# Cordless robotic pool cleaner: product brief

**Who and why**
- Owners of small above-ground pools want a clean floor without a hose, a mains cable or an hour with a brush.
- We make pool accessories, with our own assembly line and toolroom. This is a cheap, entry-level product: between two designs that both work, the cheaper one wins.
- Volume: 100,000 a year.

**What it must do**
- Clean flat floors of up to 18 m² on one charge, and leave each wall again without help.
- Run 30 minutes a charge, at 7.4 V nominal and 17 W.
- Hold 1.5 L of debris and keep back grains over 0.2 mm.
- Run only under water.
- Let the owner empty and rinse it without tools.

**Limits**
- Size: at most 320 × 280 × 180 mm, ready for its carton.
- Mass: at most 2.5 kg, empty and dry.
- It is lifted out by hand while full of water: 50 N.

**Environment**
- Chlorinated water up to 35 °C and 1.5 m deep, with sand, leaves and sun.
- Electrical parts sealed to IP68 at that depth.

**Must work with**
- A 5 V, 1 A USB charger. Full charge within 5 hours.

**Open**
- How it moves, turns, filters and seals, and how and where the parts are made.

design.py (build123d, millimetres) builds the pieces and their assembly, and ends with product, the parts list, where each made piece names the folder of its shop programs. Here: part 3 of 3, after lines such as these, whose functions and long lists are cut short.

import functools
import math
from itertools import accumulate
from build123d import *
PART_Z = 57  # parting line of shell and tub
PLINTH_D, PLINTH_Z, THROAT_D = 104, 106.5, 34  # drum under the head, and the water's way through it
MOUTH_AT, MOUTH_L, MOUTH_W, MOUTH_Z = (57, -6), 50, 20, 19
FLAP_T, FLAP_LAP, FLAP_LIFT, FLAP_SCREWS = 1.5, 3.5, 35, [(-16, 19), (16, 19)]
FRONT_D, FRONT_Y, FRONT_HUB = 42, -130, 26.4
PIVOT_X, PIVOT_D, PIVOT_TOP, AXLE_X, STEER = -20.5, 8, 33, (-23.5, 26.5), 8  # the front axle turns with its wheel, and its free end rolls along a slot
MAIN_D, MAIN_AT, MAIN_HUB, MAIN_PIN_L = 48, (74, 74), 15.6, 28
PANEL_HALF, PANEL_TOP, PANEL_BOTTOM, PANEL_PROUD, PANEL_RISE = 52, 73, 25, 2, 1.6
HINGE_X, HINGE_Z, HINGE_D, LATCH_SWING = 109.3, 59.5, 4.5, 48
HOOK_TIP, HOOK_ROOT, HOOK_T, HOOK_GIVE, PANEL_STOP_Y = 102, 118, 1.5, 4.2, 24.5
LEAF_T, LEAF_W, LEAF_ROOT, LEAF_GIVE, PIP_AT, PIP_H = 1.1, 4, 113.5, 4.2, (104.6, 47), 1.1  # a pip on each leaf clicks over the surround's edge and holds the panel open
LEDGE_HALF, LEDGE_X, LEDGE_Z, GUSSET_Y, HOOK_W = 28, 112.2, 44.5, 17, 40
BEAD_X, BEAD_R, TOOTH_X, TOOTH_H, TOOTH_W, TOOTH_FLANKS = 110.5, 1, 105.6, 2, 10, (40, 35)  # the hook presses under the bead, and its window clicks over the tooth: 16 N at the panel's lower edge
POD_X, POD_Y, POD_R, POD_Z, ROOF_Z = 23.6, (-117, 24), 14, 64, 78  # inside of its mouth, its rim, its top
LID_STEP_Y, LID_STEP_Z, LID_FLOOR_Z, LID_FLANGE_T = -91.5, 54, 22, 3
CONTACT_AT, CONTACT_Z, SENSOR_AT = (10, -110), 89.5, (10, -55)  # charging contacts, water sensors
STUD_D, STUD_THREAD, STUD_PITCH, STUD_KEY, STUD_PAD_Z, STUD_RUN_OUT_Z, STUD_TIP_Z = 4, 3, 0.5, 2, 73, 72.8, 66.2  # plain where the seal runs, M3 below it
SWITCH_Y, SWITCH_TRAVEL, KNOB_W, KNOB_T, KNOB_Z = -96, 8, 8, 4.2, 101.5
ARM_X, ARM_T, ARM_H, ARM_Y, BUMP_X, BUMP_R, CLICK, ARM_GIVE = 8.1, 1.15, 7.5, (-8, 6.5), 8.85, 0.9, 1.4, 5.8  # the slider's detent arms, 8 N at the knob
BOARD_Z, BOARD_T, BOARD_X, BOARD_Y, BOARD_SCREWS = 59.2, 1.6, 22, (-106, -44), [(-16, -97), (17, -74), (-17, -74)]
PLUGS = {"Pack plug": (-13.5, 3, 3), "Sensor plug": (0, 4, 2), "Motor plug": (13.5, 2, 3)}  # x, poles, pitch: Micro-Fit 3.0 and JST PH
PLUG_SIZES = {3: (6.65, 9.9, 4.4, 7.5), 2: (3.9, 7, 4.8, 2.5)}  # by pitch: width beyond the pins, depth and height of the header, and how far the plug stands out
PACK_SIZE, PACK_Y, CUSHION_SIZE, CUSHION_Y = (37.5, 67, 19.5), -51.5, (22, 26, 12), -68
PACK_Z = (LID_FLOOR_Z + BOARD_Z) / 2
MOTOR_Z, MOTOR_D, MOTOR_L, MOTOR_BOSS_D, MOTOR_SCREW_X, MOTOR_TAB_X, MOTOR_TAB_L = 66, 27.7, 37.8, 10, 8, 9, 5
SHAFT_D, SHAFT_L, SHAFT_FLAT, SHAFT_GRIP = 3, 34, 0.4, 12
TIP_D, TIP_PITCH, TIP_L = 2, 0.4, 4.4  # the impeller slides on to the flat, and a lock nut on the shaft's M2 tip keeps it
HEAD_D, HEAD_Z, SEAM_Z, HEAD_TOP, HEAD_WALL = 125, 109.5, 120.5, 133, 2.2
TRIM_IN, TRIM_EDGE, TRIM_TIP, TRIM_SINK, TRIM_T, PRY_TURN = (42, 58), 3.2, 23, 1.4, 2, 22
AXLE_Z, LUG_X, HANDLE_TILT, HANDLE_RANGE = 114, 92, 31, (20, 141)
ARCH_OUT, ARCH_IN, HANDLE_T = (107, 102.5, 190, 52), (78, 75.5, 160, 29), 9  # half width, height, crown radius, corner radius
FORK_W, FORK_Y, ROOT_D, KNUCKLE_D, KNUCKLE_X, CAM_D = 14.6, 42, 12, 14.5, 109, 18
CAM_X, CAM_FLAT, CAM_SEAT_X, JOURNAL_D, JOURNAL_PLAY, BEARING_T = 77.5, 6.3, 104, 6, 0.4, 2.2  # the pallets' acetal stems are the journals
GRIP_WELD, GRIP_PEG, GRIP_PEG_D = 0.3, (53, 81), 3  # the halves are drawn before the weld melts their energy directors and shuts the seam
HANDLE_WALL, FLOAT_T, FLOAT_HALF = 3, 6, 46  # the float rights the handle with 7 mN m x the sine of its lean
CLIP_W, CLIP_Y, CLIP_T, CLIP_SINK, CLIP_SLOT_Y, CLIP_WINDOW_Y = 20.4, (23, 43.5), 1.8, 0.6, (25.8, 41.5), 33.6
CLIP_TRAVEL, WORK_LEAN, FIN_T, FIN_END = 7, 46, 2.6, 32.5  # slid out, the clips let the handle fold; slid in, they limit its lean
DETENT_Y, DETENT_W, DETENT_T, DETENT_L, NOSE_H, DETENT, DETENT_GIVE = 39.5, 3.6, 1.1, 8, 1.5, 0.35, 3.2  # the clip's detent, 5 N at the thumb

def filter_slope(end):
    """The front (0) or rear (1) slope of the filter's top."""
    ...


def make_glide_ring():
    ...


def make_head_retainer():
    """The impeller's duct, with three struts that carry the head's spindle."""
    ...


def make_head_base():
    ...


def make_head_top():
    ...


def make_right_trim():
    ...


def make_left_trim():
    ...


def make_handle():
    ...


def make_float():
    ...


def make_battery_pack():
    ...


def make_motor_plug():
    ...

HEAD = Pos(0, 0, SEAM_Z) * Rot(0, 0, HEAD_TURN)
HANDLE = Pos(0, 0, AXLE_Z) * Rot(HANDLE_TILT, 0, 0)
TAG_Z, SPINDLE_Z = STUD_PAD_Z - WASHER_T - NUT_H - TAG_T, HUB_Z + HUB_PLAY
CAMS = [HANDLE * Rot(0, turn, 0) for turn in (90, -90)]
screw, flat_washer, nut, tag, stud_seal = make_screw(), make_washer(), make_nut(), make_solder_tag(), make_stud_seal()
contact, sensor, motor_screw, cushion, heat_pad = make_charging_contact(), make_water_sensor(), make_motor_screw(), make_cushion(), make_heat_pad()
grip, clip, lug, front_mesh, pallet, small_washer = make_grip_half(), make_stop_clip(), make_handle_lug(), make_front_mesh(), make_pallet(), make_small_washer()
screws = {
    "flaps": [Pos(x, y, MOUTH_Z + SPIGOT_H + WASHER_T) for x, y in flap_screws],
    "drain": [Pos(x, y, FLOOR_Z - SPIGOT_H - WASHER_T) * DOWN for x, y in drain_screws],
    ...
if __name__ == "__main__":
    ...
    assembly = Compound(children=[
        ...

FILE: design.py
        Pos(PLUGS["Motor plug"][0], BOARD_Y[1], BOARD_Z + BOARD_T) * make_motor_plug(),  # Motor plug-1
        Pos(0, PACK_Y, PACK_Z) * make_battery_pack(),  # Battery pack-1
        *[Pos(0, CUSHION_Y, z) * cushion for z in (PACK_Z - CUSHION_SIZE[2] / 2 + way * (BOARD_Z - PACK_Z + PACK_SIZE[2] / 2) / 2 for way in (-1, 1))],  # Cushion
        Pos(0, 0, PLINTH_Z) * make_glide_ring(),  # Glide ring-1
        Pos(0, 0, PLINTH_Z) * make_head_retainer(),  # Head retainer-1
        HEAD * make_head_base(),  # Head base-1
        HEAD * make_head_top(),  # Head top-1
        HEAD * Pos(0, 0, HEAD_TOP - SEAM_Z - TRIM_SINK) * make_right_trim(),  # Right trim-1
        HEAD * Pos(0, 0, HEAD_TOP - SEAM_Z - TRIM_SINK) * make_left_trim(),  # Left trim-1
        HANDLE * make_handle(),  # Handle-1
        *[HANDLE * Rot(0, turn, 0) * Pos(0, 0, GRIP_WELD / 2) * grip for turn in (0, 180)],  # Grip half
        HANDLE * Pos(0, 0, HANDLE_T / 2 - HANDLE_WALL - FLOAT_T) * make_float(),  # Float-1
        *[HANDLE * Pos(x, 0, HANDLE_T / 2 - CLIP_SINK) * clip for x in (LUG_X, -LUG_X)],  # Stop clip
        *[cam * Pos(0, 0, CAM_X) * pallet for cam in CAMS],  # Pallet
        *[cam * Pos(0, 0, CAM_SEAT_X) * small_washer for cam in CAMS],  # Small washer
        *[Pos(x, 0, AXLE_Z) * lug for x in (LUG_X, -LUG_X)],  # Handle lug
        *[place * screw for places in screws.values() for place in places],  # Screw
    ])

    GREY, DARK, TEAL, PALE, NYLON = "#b7b7b3 plastic", "#55575f plastic", "#0d93a6 plastic", "#dcdcda plastic", "#a4a4a2 plastic"
    X, Y, Z, LEFT, BELOW = [1, 0, 0], [0, 1, 0], [0, 0, 1], [-1, 0, 0], [0, 0, -1]
    SIDES = (("right", 1, 1), ("left", -1, 2))
    firsts = dict(zip(screws, accumulate((len(places) for places in screws.values()), initial=1)))

    SCREWS = {use: [f"Screw-{firsts[use] + k}" for k in range(len(places))] for use, places in screws.items()}

    def copies(name, *numbers):
        return [f"{name}-{k}" for k in numbers]

    def made(name, material, finish, **more):
        return {name: {"folder": name.lower().replace(" ", "_"), "material": material, "finish": finish, **more}}

    def stud_thread(seat_z):
        return [{"male": True, "d": STUD_THREAD, "pitch": STUD_PITCH, "from": [0, 0, STUD_TIP_Z - seat_z], "to": [0, 0, STUD_RUN_OUT_Z - seat_z]}]

    def put(names, way=None, travel=40, **more):
        return {"put": [names] if isinstance(names, str) else names, **({"from": way, "travel": travel} if way else {}), **more}

    def lead(d, finish, *points):
        return {"d": d, "finish": finish, "through": [["top", *point] for point in points]}

    def pole(name, number):
        """Where a wire leaves its plug, counted from the right."""
        x, poles, pitch = PLUGS[name]
        *_, high, out = PLUG_SIZES[pitch]
        return [x - (number - (poles + 1) / 2) * pitch, BOARD_Y[1] + out, BOARD_Z + BOARD_T + high / 2]

    def on_pack(x, y):
        """Where a wire enters the rounded top of the pack."""
        r = PACK_SIZE[2] / 2
        return [x, y, PACK_Z + math.sqrt(r ** 2 - (abs(x) + r - PACK_SIZE[0] / 2) ** 2)]

    def on_clip(way, x):
        """A point of the underside of a stop clip's plate, in line with its detent."""
        return list((HANDLE * Pos(way * LUG_X + x, DETENT_Y, HANDLE_T / 2 - CLIP_SINK)).position)

    def latch_limbs(side):
        return {f"{side} hook": HOOK_GIVE, f"{side} leaf 1": LEAF_GIVE, f"{side} leaf 2": LEAF_GIVE}

    AHEAD, TAB_Z = [0, -1, 0], MOTOR_Z - MOTOR_L - MOTOR_TAB_L / 2
    LOOP_Y, LOOP_Z = CUSHION_Y - 8, LID_STEP_Z + 1.5  # the pack's leads loop round its upper cushion
    FOLDED, UPRIGHT, FORWARD = (angle - HANDLE_TILT for angle in (HANDLE_RANGE[0], 90, HANDLE_RANGE[1]))
    FACE, BACK = list(HANDLE.z_axis.direction), list(-HANDLE.z_axis.direction)
    MOTOR = "brushed DC motor 380, 7.4 V 17 W, 9000 rpm, long stainless D shaft 3 mm with M2 tip"
    product = {
        "name": "Cordless robotic pool cleaner",
        "yearly": 100000,
        "pieces": {
            **made("Tub", "ABS", DARK), **made("Nose plate", "ABS", DARK), **made("Axle pivot", "acetal (POM)", "white plastic"),
            **made("Front wheel", "acetal (POM)", "#8b8c96 plastic"), **made("Main wheel", "acetal (POM)", "#8b8c96 plastic"), **made("Axle keeper", "acetal (POM)", DARK),
            **made("Ballast", "mild steel S235", "zinc steel"), **made("Ballast cap", "ABS", DARK),
            **made("Flap", "rubber EPDM", "black rubber"), **made("Squeegee", "rubber EPDM", "black rubber"),
            **made("Filter frame", "ABS", PALE), **made("Front mesh", "fabric", NYLON), **made("Rear mesh", "fabric", NYLON), **made("Side mesh", "fabric", NYLON), **made("Drain mesh", "fabric", NYLON),
            **made("Shell", "ABS", GREY), **made("Latch surround", "ABS", TEAL), **made("Latch panel", "ABS", TEAL),
            **made("Pod", "ABS", GREY), **made("Pod lid", "ABS", GREY), **made("Control panel", "ABS", GREY), **made("Lamp lens", "PC", "clear"),
            **made("Switch slider", "ABS", TEAL), **made("Motor plate", "aluminium 5052-H32", "aluminium"), **made("Heat pad", "silicone", "grey rubber"), **made("Impeller", "acetal (POM)", "black plastic"),
            **made("Board", "FR4", "green"), **made("Cushion", "foam", "black"), **made("Glide ring", "acetal (POM)", "white plastic"), **made("Head retainer", "acetal (POM)", "white plastic"),
            **made("Head base", "ABS", GREY), **made("Head top", "ABS", GREY), **made("Right trim", "ABS", TEAL), **made("Left trim", "ABS", TEAL),
            **made("Handle", "ABS", GREY), **made("Grip half", "ABS", GREY), **made("Float", "foam", "white"), **made("Stop clip", "acetal (POM)", GREY), **made("Handle lug", "ABS", GREY),
            **made("Pallet", "acetal (POM)", GREY), **made("Charging contact", "stainless steel 316", "stainless steel", threads=stud_thread(CONTACT_Z)),
            **made("Water sensor", "stainless steel 316", "stainless steel", threads=stud_thread(ROOF_Z)),
            "Screw": {"bought": "TAPPING 2.9x9.5", "material": "stainless steel 316", "finish": "stainless steel"},
            "Motor screw": {"bought": "ISO7045 M2.5x4"},  # with a locking patch
            "Nut": {"bought": "ISO4032 M3"},
            "Impeller nut": {"bought": "ISO10511 M2", "material": "stainless steel 316", "finish": "stainless steel"},
            "Washer": {"bought": "large washer ISO 7093 M3, 3.2 x 9 x 0.8, A4", "material": "stainless steel 316", "finish": "stainless steel"},
            "Small washer": {"bought": "ISO7089 M3", "material": "stainless steel 316", "finish": "stainless steel"},
            "Front axle": {"bought": "grooved pin ISO 8742 4 x 50, A4, knurled in its middle third", "material": "stainless steel 316", "finish": "stainless steel"},
            "Wheel pin": {"bought": "ISO2338 4x28", "material": "stainless steel 316", "finish": "stainless steel"},
            "Solder tag": {"bought": "tinned brass wire lug 3.2 x 12 x 0.4", "material": "brass", "finish": "tin"},
            "Stud seal": {"bought": "ORING 4x1.5", "material": "rubber EPDM"},
            "Lid seal": {"bought": "O-ring 115 x 2, EPDM 50 Shore A", "material": "rubber EPDM", "finish": "black rubber"},
            "Shaft seal": {"bought": "rotary shaft seal 3 x 8 x 4, NBR, greased", "material": "rubber NBR", "finish": "black rubber"},
            "Magnet": {"bought": "MAGNET 10x3"},  # epoxy-coated against the pool water
            "Motor": {"bought": MOTOR, "material": "steel", "finish": "zinc steel", "grams": 76,
                      "threads": [{"male": False, "d": 2.5, "pitch": 0.45, "from": [x, 0, 0], "to": [x, 0, -3.5]} for x in (MOTOR_SCREW_X, -MOTOR_SCREW_X)]},
            "Motor shaft": {"bought": MOTOR, "material": "stainless steel", "finish": "stainless steel", "grams": 4,
                            "threads": [{"male": True, "d": TIP_D, "pitch": TIP_PITCH, "from": [0, 0, SHAFT_L + 0.8], "to": [0, 0, SHAFT_L + TIP_L]}]},
            "Battery pack": {"bought": "lithium-ion battery pack 2 x 18650, 7.4 V 2000 mAh, with protection board (cuts off at 5 A) and thermistor", "material": "plastic", "finish": "blue plastic", "grams": 95},
            "Pack plug": {"bought": "Molex Micro-Fit 3.0 3-pin side-entry header and plug, 8.5 A", "material": "PA6", "finish": "black plastic", "grams": 1.6},
            "Sensor plug": {"bought": "JST PH 4-pin side-entry header and plug, 2 A", "material": "PA6", "finish": "white plastic", "grams": 0.6},
            "Motor plug": {"bought": "Molex Micro-Fit 3.0 2-pin side-entry header and plug, 8.5 A", "material": "PA6", "finish": "black plastic", "grams": 1.2},
        },
        "bodies": {
            "tub": ["Tub-1"],
            "pivot": ["Axle pivot-1"], "front wheel": ["Front wheel-1", "Front axle-1"], "right wheel": ["Main wheel-1"], "left wheel": ["Main wheel-2"],
            "top": ["Shell-1", *copies("Latch surround", 1, 2), "Pod-1", "Pod lid-1", "Lid seal-1", "Control panel-1", "Lamp lens-1", *copies("Charging contact", 1, 2), *copies("Water sensor", 1, 2),
                    *copies("Stud seal", 1, 2, 3, 4), *copies("Solder tag", 1, 2, 3, 4), *copies("Nut", *range(1, 9)), *copies("Washer", *range(7, 12)), "Shaft seal-1", "Motor-1", "Motor plate-1", *copies("Heat pad", 1, 2),
                    *copies("Motor screw", 1, 2), "Board-1", *(f"{name}-1" for name in PLUGS), "Battery pack-1", *copies("Cushion", 1, 2), "Glide ring-1", "Head retainer-1", *copies("Handle lug", 1, 2),
                    *(name for use in ("motor", "board", "lid", "pod", "latches", "retainer", "spindle", "lugs") for name in SCREWS[use])],
            "impeller": ["Motor shaft-1", "Impeller-1", "Impeller nut-1"],
            "head": ["Head base-1", "Head top-1", "Right trim-1", "Left trim-1", *SCREWS["head"]],
            "handle": ["Handle-1", *copies("Grip half", 1, 2), "Float-1", *copies("Pallet", 1, 2), *copies("Small washer", 1, 2), *SCREWS["pallets"]],
            "right clip": ["Stop clip-1"], "left clip": ["Stop clip-2"],
            "switch": ["Switch slider-1", "Magnet-1"],
            "right latch": ["Latch panel-1"], "left latch": ["Latch panel-2"],
        },
        "joins": [
            *([f"Ballast cap-{k}", "Tub-1", "weld"] for k in (1, 2, 3, 4)),
            *([f"Squeegee-{k}", "Tub-1", "press"] for k in (1, 2, 3, 4)),
            ["Filter frame-1", "Tub-1", "rests"],
            # the meshes are drawn as solid sheets, but water passes their 180 um openings
            *([mesh, "Filter frame-1", "overmould"] for mesh in ("Front mesh-1", "Front mesh-2", "Rear mesh-1", "Side mesh-1", "Side mesh-2")),
            ["Shaft seal-1", "Pod-1", "press"], ["Lamp lens-1", "Pod-1", "glue"], ["Magnet-1", "Switch slider-1", "glue"],
            ["Front wheel-1", "Front axle-1", "press"], *([f"Heat pad-{k}", "Motor plate-1", "glue"] for k in (1, 2)),
            *([f"{name}-1", "Board-1", "solder"] for name in PLUGS),  # only the header is soldered; its plug, drawn with it, pulls out
            ["Drain mesh-1", "Tub-1", "glue"], ["Cushion-1", "Pod lid-1", "glue"], ["Cushion-1", "Battery pack-1", "glue"], ["Cushion-2", "Battery pack-1", "glue"],
            ["Right trim-1", "Head top-1", "snap"], ["Left trim-1", "Head top-1", "snap"],
            ["Grip half-1", "Grip half-2", "weld"], ["Grip half-1", "Handle-1", "weld"], ["Grip half-2", "Handle-1", "weld"],
            *([f"Stop clip-{k}", "Handle-1", "snap"] for k in (1, 2)),
        ],
        "joints": [
            {"name": "steering", "type": "hinge", "on": "tub", "moves": "pivot", "at": [PIVOT_X, FRONT_Y, FRONT_D / 2], "axis": Z, "range": [0, STEER], "holds_by": "load"},
            {"name": "front wheel", "type": "hinge", "on": "pivot", "moves": "front wheel", "at": [0, FRONT_Y, FRONT_D / 2], "axis": X},
            {"name": "right wheel", "type": "hinge", "on": "tub", "moves": "right wheel", "at": [*MAIN_AT, MAIN_D / 2], "axis": X},
            {"name": "left wheel", "type": "hinge", "on": "tub", "moves": "left wheel", "at": [-MAIN_AT[0], MAIN_AT[1], MAIN_D / 2], "axis": X},
            {"name": "top", "type": "slide", "on": "tub", "moves": "top", "at": [0, 0, PART_Z], "axis": Z, "range": [0, 70], "comes_out": True,
             "after": {"right latch": LATCH_SWING, "left latch": LATCH_SWING}, "holds_by": "hand"},
            {"name": "impeller", "type": "hinge", "on": "top", "moves": "impeller", "at": [0, 0, MOTOR_Z], "axis": Z},
            {"name": "head", "type": "hinge", "on": "top", "moves": "head", "at": [0, 0, HEAD_Z], "axis": Z},
            # in air the handle falls to a stop; in water its float raises it, and the drag of travel leans it
            {"name": "handle", "type": "hinge", "on": "top", "moves": "handle", "at": [0, 0, AXLE_Z], "axis": X, "range": [FOLDED, FORWARD], "holds_by": "posed"},
            *({"name": f"{side} clip", "type": "slide", "on": "handle", "moves": f"{side} clip", "at": on_clip(way, 0), "axis": list(-HANDLE.y_axis.direction), "range": [0, CLIP_TRAVEL],
               "after": {"handle": UPRIGHT - WORK_LEAN, f"{side} detent": DETENT_GIVE}, "holds_by": [f"Stop clip-{k}", "Handle-1"]} for side, way, k in SIDES),
            {"name": "switch", "type": "slide", "on": "top", "moves": "switch", "at": [0, SWITCH_Y, ROOF_Z], "axis": Y, "range": [0, SWITCH_TRAVEL],
             "after": {"right arm": ARM_GIVE, "left arm": ARM_GIVE}, "holds_by": ["Switch slider-1", "Control panel-1"]},
            *({"name": f"{side} latch", "type": "hinge", "on": "top", "moves": f"{side} latch", "at": [way * HINGE_X, 0, HINGE_Z], "axis": [0, -way, 0], "range": [0, LATCH_SWING],
               "after": latch_limbs(side), "holds_by": [f"Latch panel-{k}", "Tub-1"]} for side, way, k in SIDES),
        ],
        # 135 deg is the head's free run, from leaving one pallet until its finger meets the other; not a spring but its own jet drives it
        "followers": [{"joint": "head", "between": ["Head base-1", "Pallet-1", "Pallet-2"], "toward": 1, "runs_on": 135}],
        "limbs": [  # the drain's flap bends the same way, outward, when the robot is lifted
            *({"name": f"{side} arm", "of": "Switch slider-1", "box": [[min(way * 6.5, way * 10), ARM_Y[0] - 2, -1], [max(way * 6.5, way * 10), ARM_Y[1] - 0.5, ARM_H + 1]],
               "at": [way * (ARM_X - ARM_T / 2), SWITCH_Y + ARM_Y[1], ROOF_Z], "axis": [0, 0, -way], "range": [0, ARM_GIVE]} for side, way, _ in SIDES),
            *({"name": f"{side} hook", "of": f"Latch panel-{k}", "box": [[HOOK_TIP - 1, -HOOK_W / 2 - 1, LEDGE_Z - 4], [HOOK_ROOT, HOOK_W / 2 + 1, LEDGE_Z]],
               "at": [way * HOOK_ROOT, 0, LEDGE_Z - BEAD_R - HOOK_T / 2], "axis": [0, -way, 0], "range": [0, HOOK_GIVE]} for side, way, k in SIDES),
            *({"name": f"{side} leaf {n}", "of": f"Latch panel-{k}", "box": [[PIP_AT[0] - 3, end * PANEL_HALF - 2, PIP_AT[1] - LEAF_W / 2 - 0.5], [LEAF_ROOT, end * PANEL_HALF + 2, PIP_AT[1] + LEAF_W / 2 + 0.5]],
               "at": [way * LEAF_ROOT, way * end * (PANEL_HALF - LEAF_T / 2), PIP_AT[1]], "axis": [0, 0, end], "range": [0, LEAF_GIVE]} for side, way, k in SIDES for n, end in ((1, 1), (2, -1))),
            *({"name": f"{side} detent", "of": f"Stop clip-{k}", "box": [[FORK_W / 2 - 2, DETENT_Y - DETENT_W / 2 - 0.3, -DETENT_L - 1], [FORK_W / 2 + 1, DETENT_Y + DETENT_W / 2 + 0.3, -0.3]],
               "at": on_clip(way, (FORK_W - DETENT_T) / 2 - 0.2), "axis": list(HANDLE.y_axis.direction), "range": [0, DETENT_GIVE]} for side, way, k in SIDES),
            *({"name": f"{side} flap", "of": f"Flap-{k}", "box": [[-MOUTH_L, -MOUTH_W, -1], [MOUTH_L, MOUTH_W / 2, FLAP_T + 1]],
               "at": [way * MOUTH_AT[0], MOUTH_AT[1] + MOUTH_W / 2, MOUTH_Z + FLAP_T / 2], "axis": LEFT, "range": [0, FLAP_LIFT]} for side, way, k in SIDES),
        ],
        "stops": [
            *({"joint": "handle", "at": at, "between": ["Stop clip-1", "Handle lug-1"]} for at in (FOLDED, FORWARD)),
            *({"joint": f"{side} clip", "at": at, "between": [f"Stop clip-{k}", "Handle-1"]} for side, _, k in SIDES for at in (0, CLIP_TRAVEL)),
            *({"joint": "switch", "at": at, "between": ["Switch slider-1", "Control panel-1"]} for at in (0, SWITCH_TRAVEL)),
            *({"joint": f"{side} latch", "at": 0, "between": [f"Latch panel-{k}", "Tub-1"]} for side, _, k in SIDES),
            *({"joint": "steering", "at": at, "between": ["Front axle-1", "Nose plate-1"]} for at in (0, STEER)),
        ],
        "drives": [{"joint": "impeller", "by": ["Motor-1", "Motor shaft-1"], "rated": 0.016, "peak": 0.07, "speed": 43000}],
        "rolls": {"along": AHEAD, "wheels": [["front wheel", "Front wheel-1"], ["right wheel", "Main wheel-1"], ["left wheel", "Main wheel-2"]]},
        # Rails: PACK, 7.4 V from the two cells, whose protection board cuts off at 5 A, through the 5 A fuse F1; ON behind the main transistor Q2, 2.6 A running and 3.3 A with a full filter;
        # +5V from U1, 15 mA; CHARGE, 5 V 1 A from the USB clip, stepped up to 8.4 V by U3.
        # Motor: transistor Q1 with shunt and flyback diode, by two 0.5 mm2 leads from the motor plug. U2 starts it softly, holds it to 7.4 V, and cuts it at 4 A or when the pack passes 55 C.
        # The slider's magnet closes the reed switch, which carries only the 0.8 mA of Q2's gate; with it open Q2 cuts off motor and controller, which is the stop.
        # Water sensors and charging contacts: four leads from their solder tags to the sensor plug. Pack: plus, thermistor and minus to the pack plug. No lead crosses a joint.
        "cables": [
            lead(1.5, "black plastic", (pole("Motor plug", 1), Y), ([17, -26, 60],), ([17, -14, 48],), ([19, -5, 33],), ([MOTOR_TAB_X + 0.2, 0, TAB_Z], LEFT)),
            lead(1.5, "red plastic", (pole("Motor plug", 2), Y), ([5, -25, 61],), ([-11, -20, 57],), ([-17.5, -13, 46],), ([-19, -5, 33],), ([-MOTOR_TAB_X - 0.2, 0, TAB_Z], X)),
            *(lead(d, finish, (pole("Pack plug", k), Y), ([-r, -31.5, 58], BELOW), ([-r, -38, 53.5], AHEAD), ([-r, LOOP_Y, LOOP_Z], AHEAD), ([0, LOOP_Y - r, LOOP_Z], X), ([r, LOOP_Y, LOOP_Z], Y),
                   ([r, -40, LOOP_Z], Y), (on_pack(r, -32), BELOW))  # over 140 long: they are plugged in with the lid lying beside the pod
              for k, r, d, finish in ((1, 12.4, 1.5, "red plastic"), (2, 14.2, 1, "white plastic"), (3, 16, 1.5, "black plastic"))),
            *(lead(1, finish, (pole("Sensor plug", k), Y), ([side * 2, -35, 66.5], Z), ([side * 2, -42, 70], AHEAD), ([side * 3, -85, 70], AHEAD), ([side * CONTACT_AT[0], CONTACT_AT[1] + 8.4, TAG_Z], [0, -1, 0.2]))
              for k, side, finish in ((3, -1, "black plastic"), (2, 1, "red plastic"))),
            *(lead(1, "yellow plastic", (pole("Sensor plug", k), Y), ([side * 5.5, -35.5, 66.5], Z), ([side * SENSOR_AT[0], SENSOR_AT[1] + 8.4, TAG_Z], AHEAD)) for k, side in ((4, -1), (1, 1))),
        ],
        "order": [
            {"group": "slider", "steps": [put("Switch slider-1"), put("Magnet-1", BELOW, 10)]},
            {"group": "drive", "steps": [put(["Motor-1", "Motor shaft-1"]), put("Motor plate-1", Z), put(copies("Motor screw", 1, 2), Z), put("Heat pad-1", X, 10), put("Heat pad-2", LEFT, 10)]},
            {"group": "board", "steps": [put("Board-1"), put([f"{name}-1" for name in PLUGS], Z, 10)]},
            {"group": "lid", "steps": [put("Pod lid-1"), put("Cushion-1", Z, 50), put("Battery pack-1", Z, 50), put("Cushion-2", Z, 30)]},
            {"group": "pod", "steps": [
                put("Pod-1"), put(["Shaft seal-1", "Lamp lens-1", *copies("Stud seal", 1, 2, 3, 4)], Z, 20), put("@slider", Z, 20), put("Control panel-1", Z),
                put([*copies("Charging contact", 1, 2), *copies("Water sensor", 1, 2)], Z), put(copies("Washer", 8, 9, 10, 11), BELOW, 20), put(copies("Nut", 1, 2, 3, 4), BELOW, 20),
                put(copies("Solder tag", 1, 2, 3, 4), BELOW, 20), put(copies("Nut", 5, 6, 7, 8), BELOW, 20),
                put("@drive", BELOW, 50), put(SCREWS["motor"], BELOW, 60), put("@board", BELOW), put(SCREWS["board"], BELOW), put("Lid seal-1", BELOW, 50), put("@lid", BELOW, 50), put(SCREWS["lid"], BELOW, 60)]},
            {"group": "right latch", "steps": [put("Latch surround-1"), put("Latch panel-1", LEFT, 30)]},
            {"group": "left latch", "steps": [put("Latch surround-2"), put("Latch panel-2", X, 30)]},
            {"group": "handle", "steps": [put("Handle-1"), put("Float-1", BACK, 20), put("Grip half-2", BACK, 20), put("Grip half-1", FACE, 20),
                                          put("Pallet-1", LEFT), put("Pallet-2", X), put("Small washer-1", X), put("Small washer-2", LEFT), put(SCREWS["pallets"][0], X), put(SCREWS["pallets"][1], LEFT)]},
            # the meshes lie in the mould first, and the frame is shot on to them
            {"group": "filter", "steps": [put("Filter frame-1"), put(copies("Front mesh", 1, 2), list(filter_slope(0).z_axis.direction), 20), put("Rear mesh-1", list(filter_slope(1).z_axis.direction), 20), put("Side mesh-1", LEFT, 10), put("Side mesh-2", X, 10)]},
            {"group": "front wheel", "steps": [put("Front wheel-1"), put("Front axle-1", X, 50)]},
            {"group": "right wheel", "steps": [put("Main wheel-1"), put("Wheel pin-1", X)]},
            {"group": "left wheel", "steps": [put("Main wheel-2"), put("Wheel pin-2", X)]},
            {"group": "tub", "steps": [
                put("Tub-1"), put(copies("Ballast", 1, 2, 3, 4), Z, 60), put(copies("Ballast cap", 1, 2, 3, 4), Z), put(copies("Flap", 1, 2), Z, 60), put(copies("Washer", 1, 2, 3, 4), Z, 60), put(SCREWS["flaps"], Z, 60),
                put("Drain mesh-1", Z, 60), put("Flap-3", BELOW), put(copies("Washer", 5, 6), BELOW), put(SCREWS["drain"], BELOW),
                put(copies("Squeegee", 1, 2, 3, 4), BELOW, 20), put("@right wheel", BELOW, 50), put("@left wheel", BELOW, 50), put(copies("Axle keeper", 1, 2, 3, 4), BELOW), put(SCREWS["keepers"], BELOW),
                put("Axle pivot-1", BELOW), put("@front wheel", BELOW, 50), put("Nose plate-1", BELOW), put(SCREWS["nose"], BELOW), put("@filter", Z)]},
            put("Shell-1"), put("@right latch", X), put("@left latch", LEFT), put(SCREWS["latches"], BELOW, 60),
            put("@pod", BELOW, 60), put(SCREWS["pod"], BELOW, 70),
            put("Impeller-1", Z, 50), put("Impeller nut-1", Z), put("Head retainer-1", Z), put(SCREWS["retainer"], Z), put("Glide ring-1", Z), put("Head base-1", Z), put("Washer-7", Z), put(SCREWS["spindle"], Z),
            put("Head top-1", Z), put(SCREWS["head"], Z), put(["Right trim-1", "Left trim-1"], Z, 20),
            put("@handle", Z, 50), put(copies("Handle lug", 1, 2), Z), put(SCREWS["lugs"], BELOW, 70), put(copies("Stop clip", 1, 2), FACE, 20),
            put("@tub", BELOW, 70),  # with both latches swung open, which are shut after it
        ],
        "show": [
            {"move": {"handle": UPRIGHT - WORK_LEAN, "right arm": ARM_GIVE, "left arm": ARM_GIVE, "right detent": DETENT_GIVE, "left detent": DETENT_GIVE}, "seconds": 0.3},
            {"move": {"switch": SWITCH_TRAVEL, "right clip": CLIP_TRAVEL, "left clip": CLIP_TRAVEL}, "seconds": 0.4},
            {"move": {"right arm": 0, "left arm": 0, "right detent": 0, "left detent": 0}, "seconds": 0.1},
            {"move": {"roll": 40, "steering": STEER, "impeller": 720, "right flap": FLAP_LIFT, "left flap": FLAP_LIFT}, "seconds": 0.4, "steady": True},
            {"move": {"roll": 300, "impeller": 3600}, "seconds": 1.7, "steady": True},
            {"move": {"handle": UPRIGHT, "impeller": 5400}, "seconds": 1, "steady": True},
            {"move": {"roll": 260, "handle": UPRIGHT + WORK_LEAN - 1, "steering": 0, "impeller": 6840}, "seconds": 0.8, "steady": True},
            {"move": {"roll": 0, "impeller": 9720}, "seconds": 1.6, "steady": True},
        ],
        "spec": {
            "size": [244, 270, None],
            "grams": 2250,
            "volts": 7.4, "watts": 17, "ip": 68, "run_hours": 0.5,
            "loads": [{"on": "Grip half-1", "newtons": 50, "way": Z}],  # lifted full of water
        },
    }
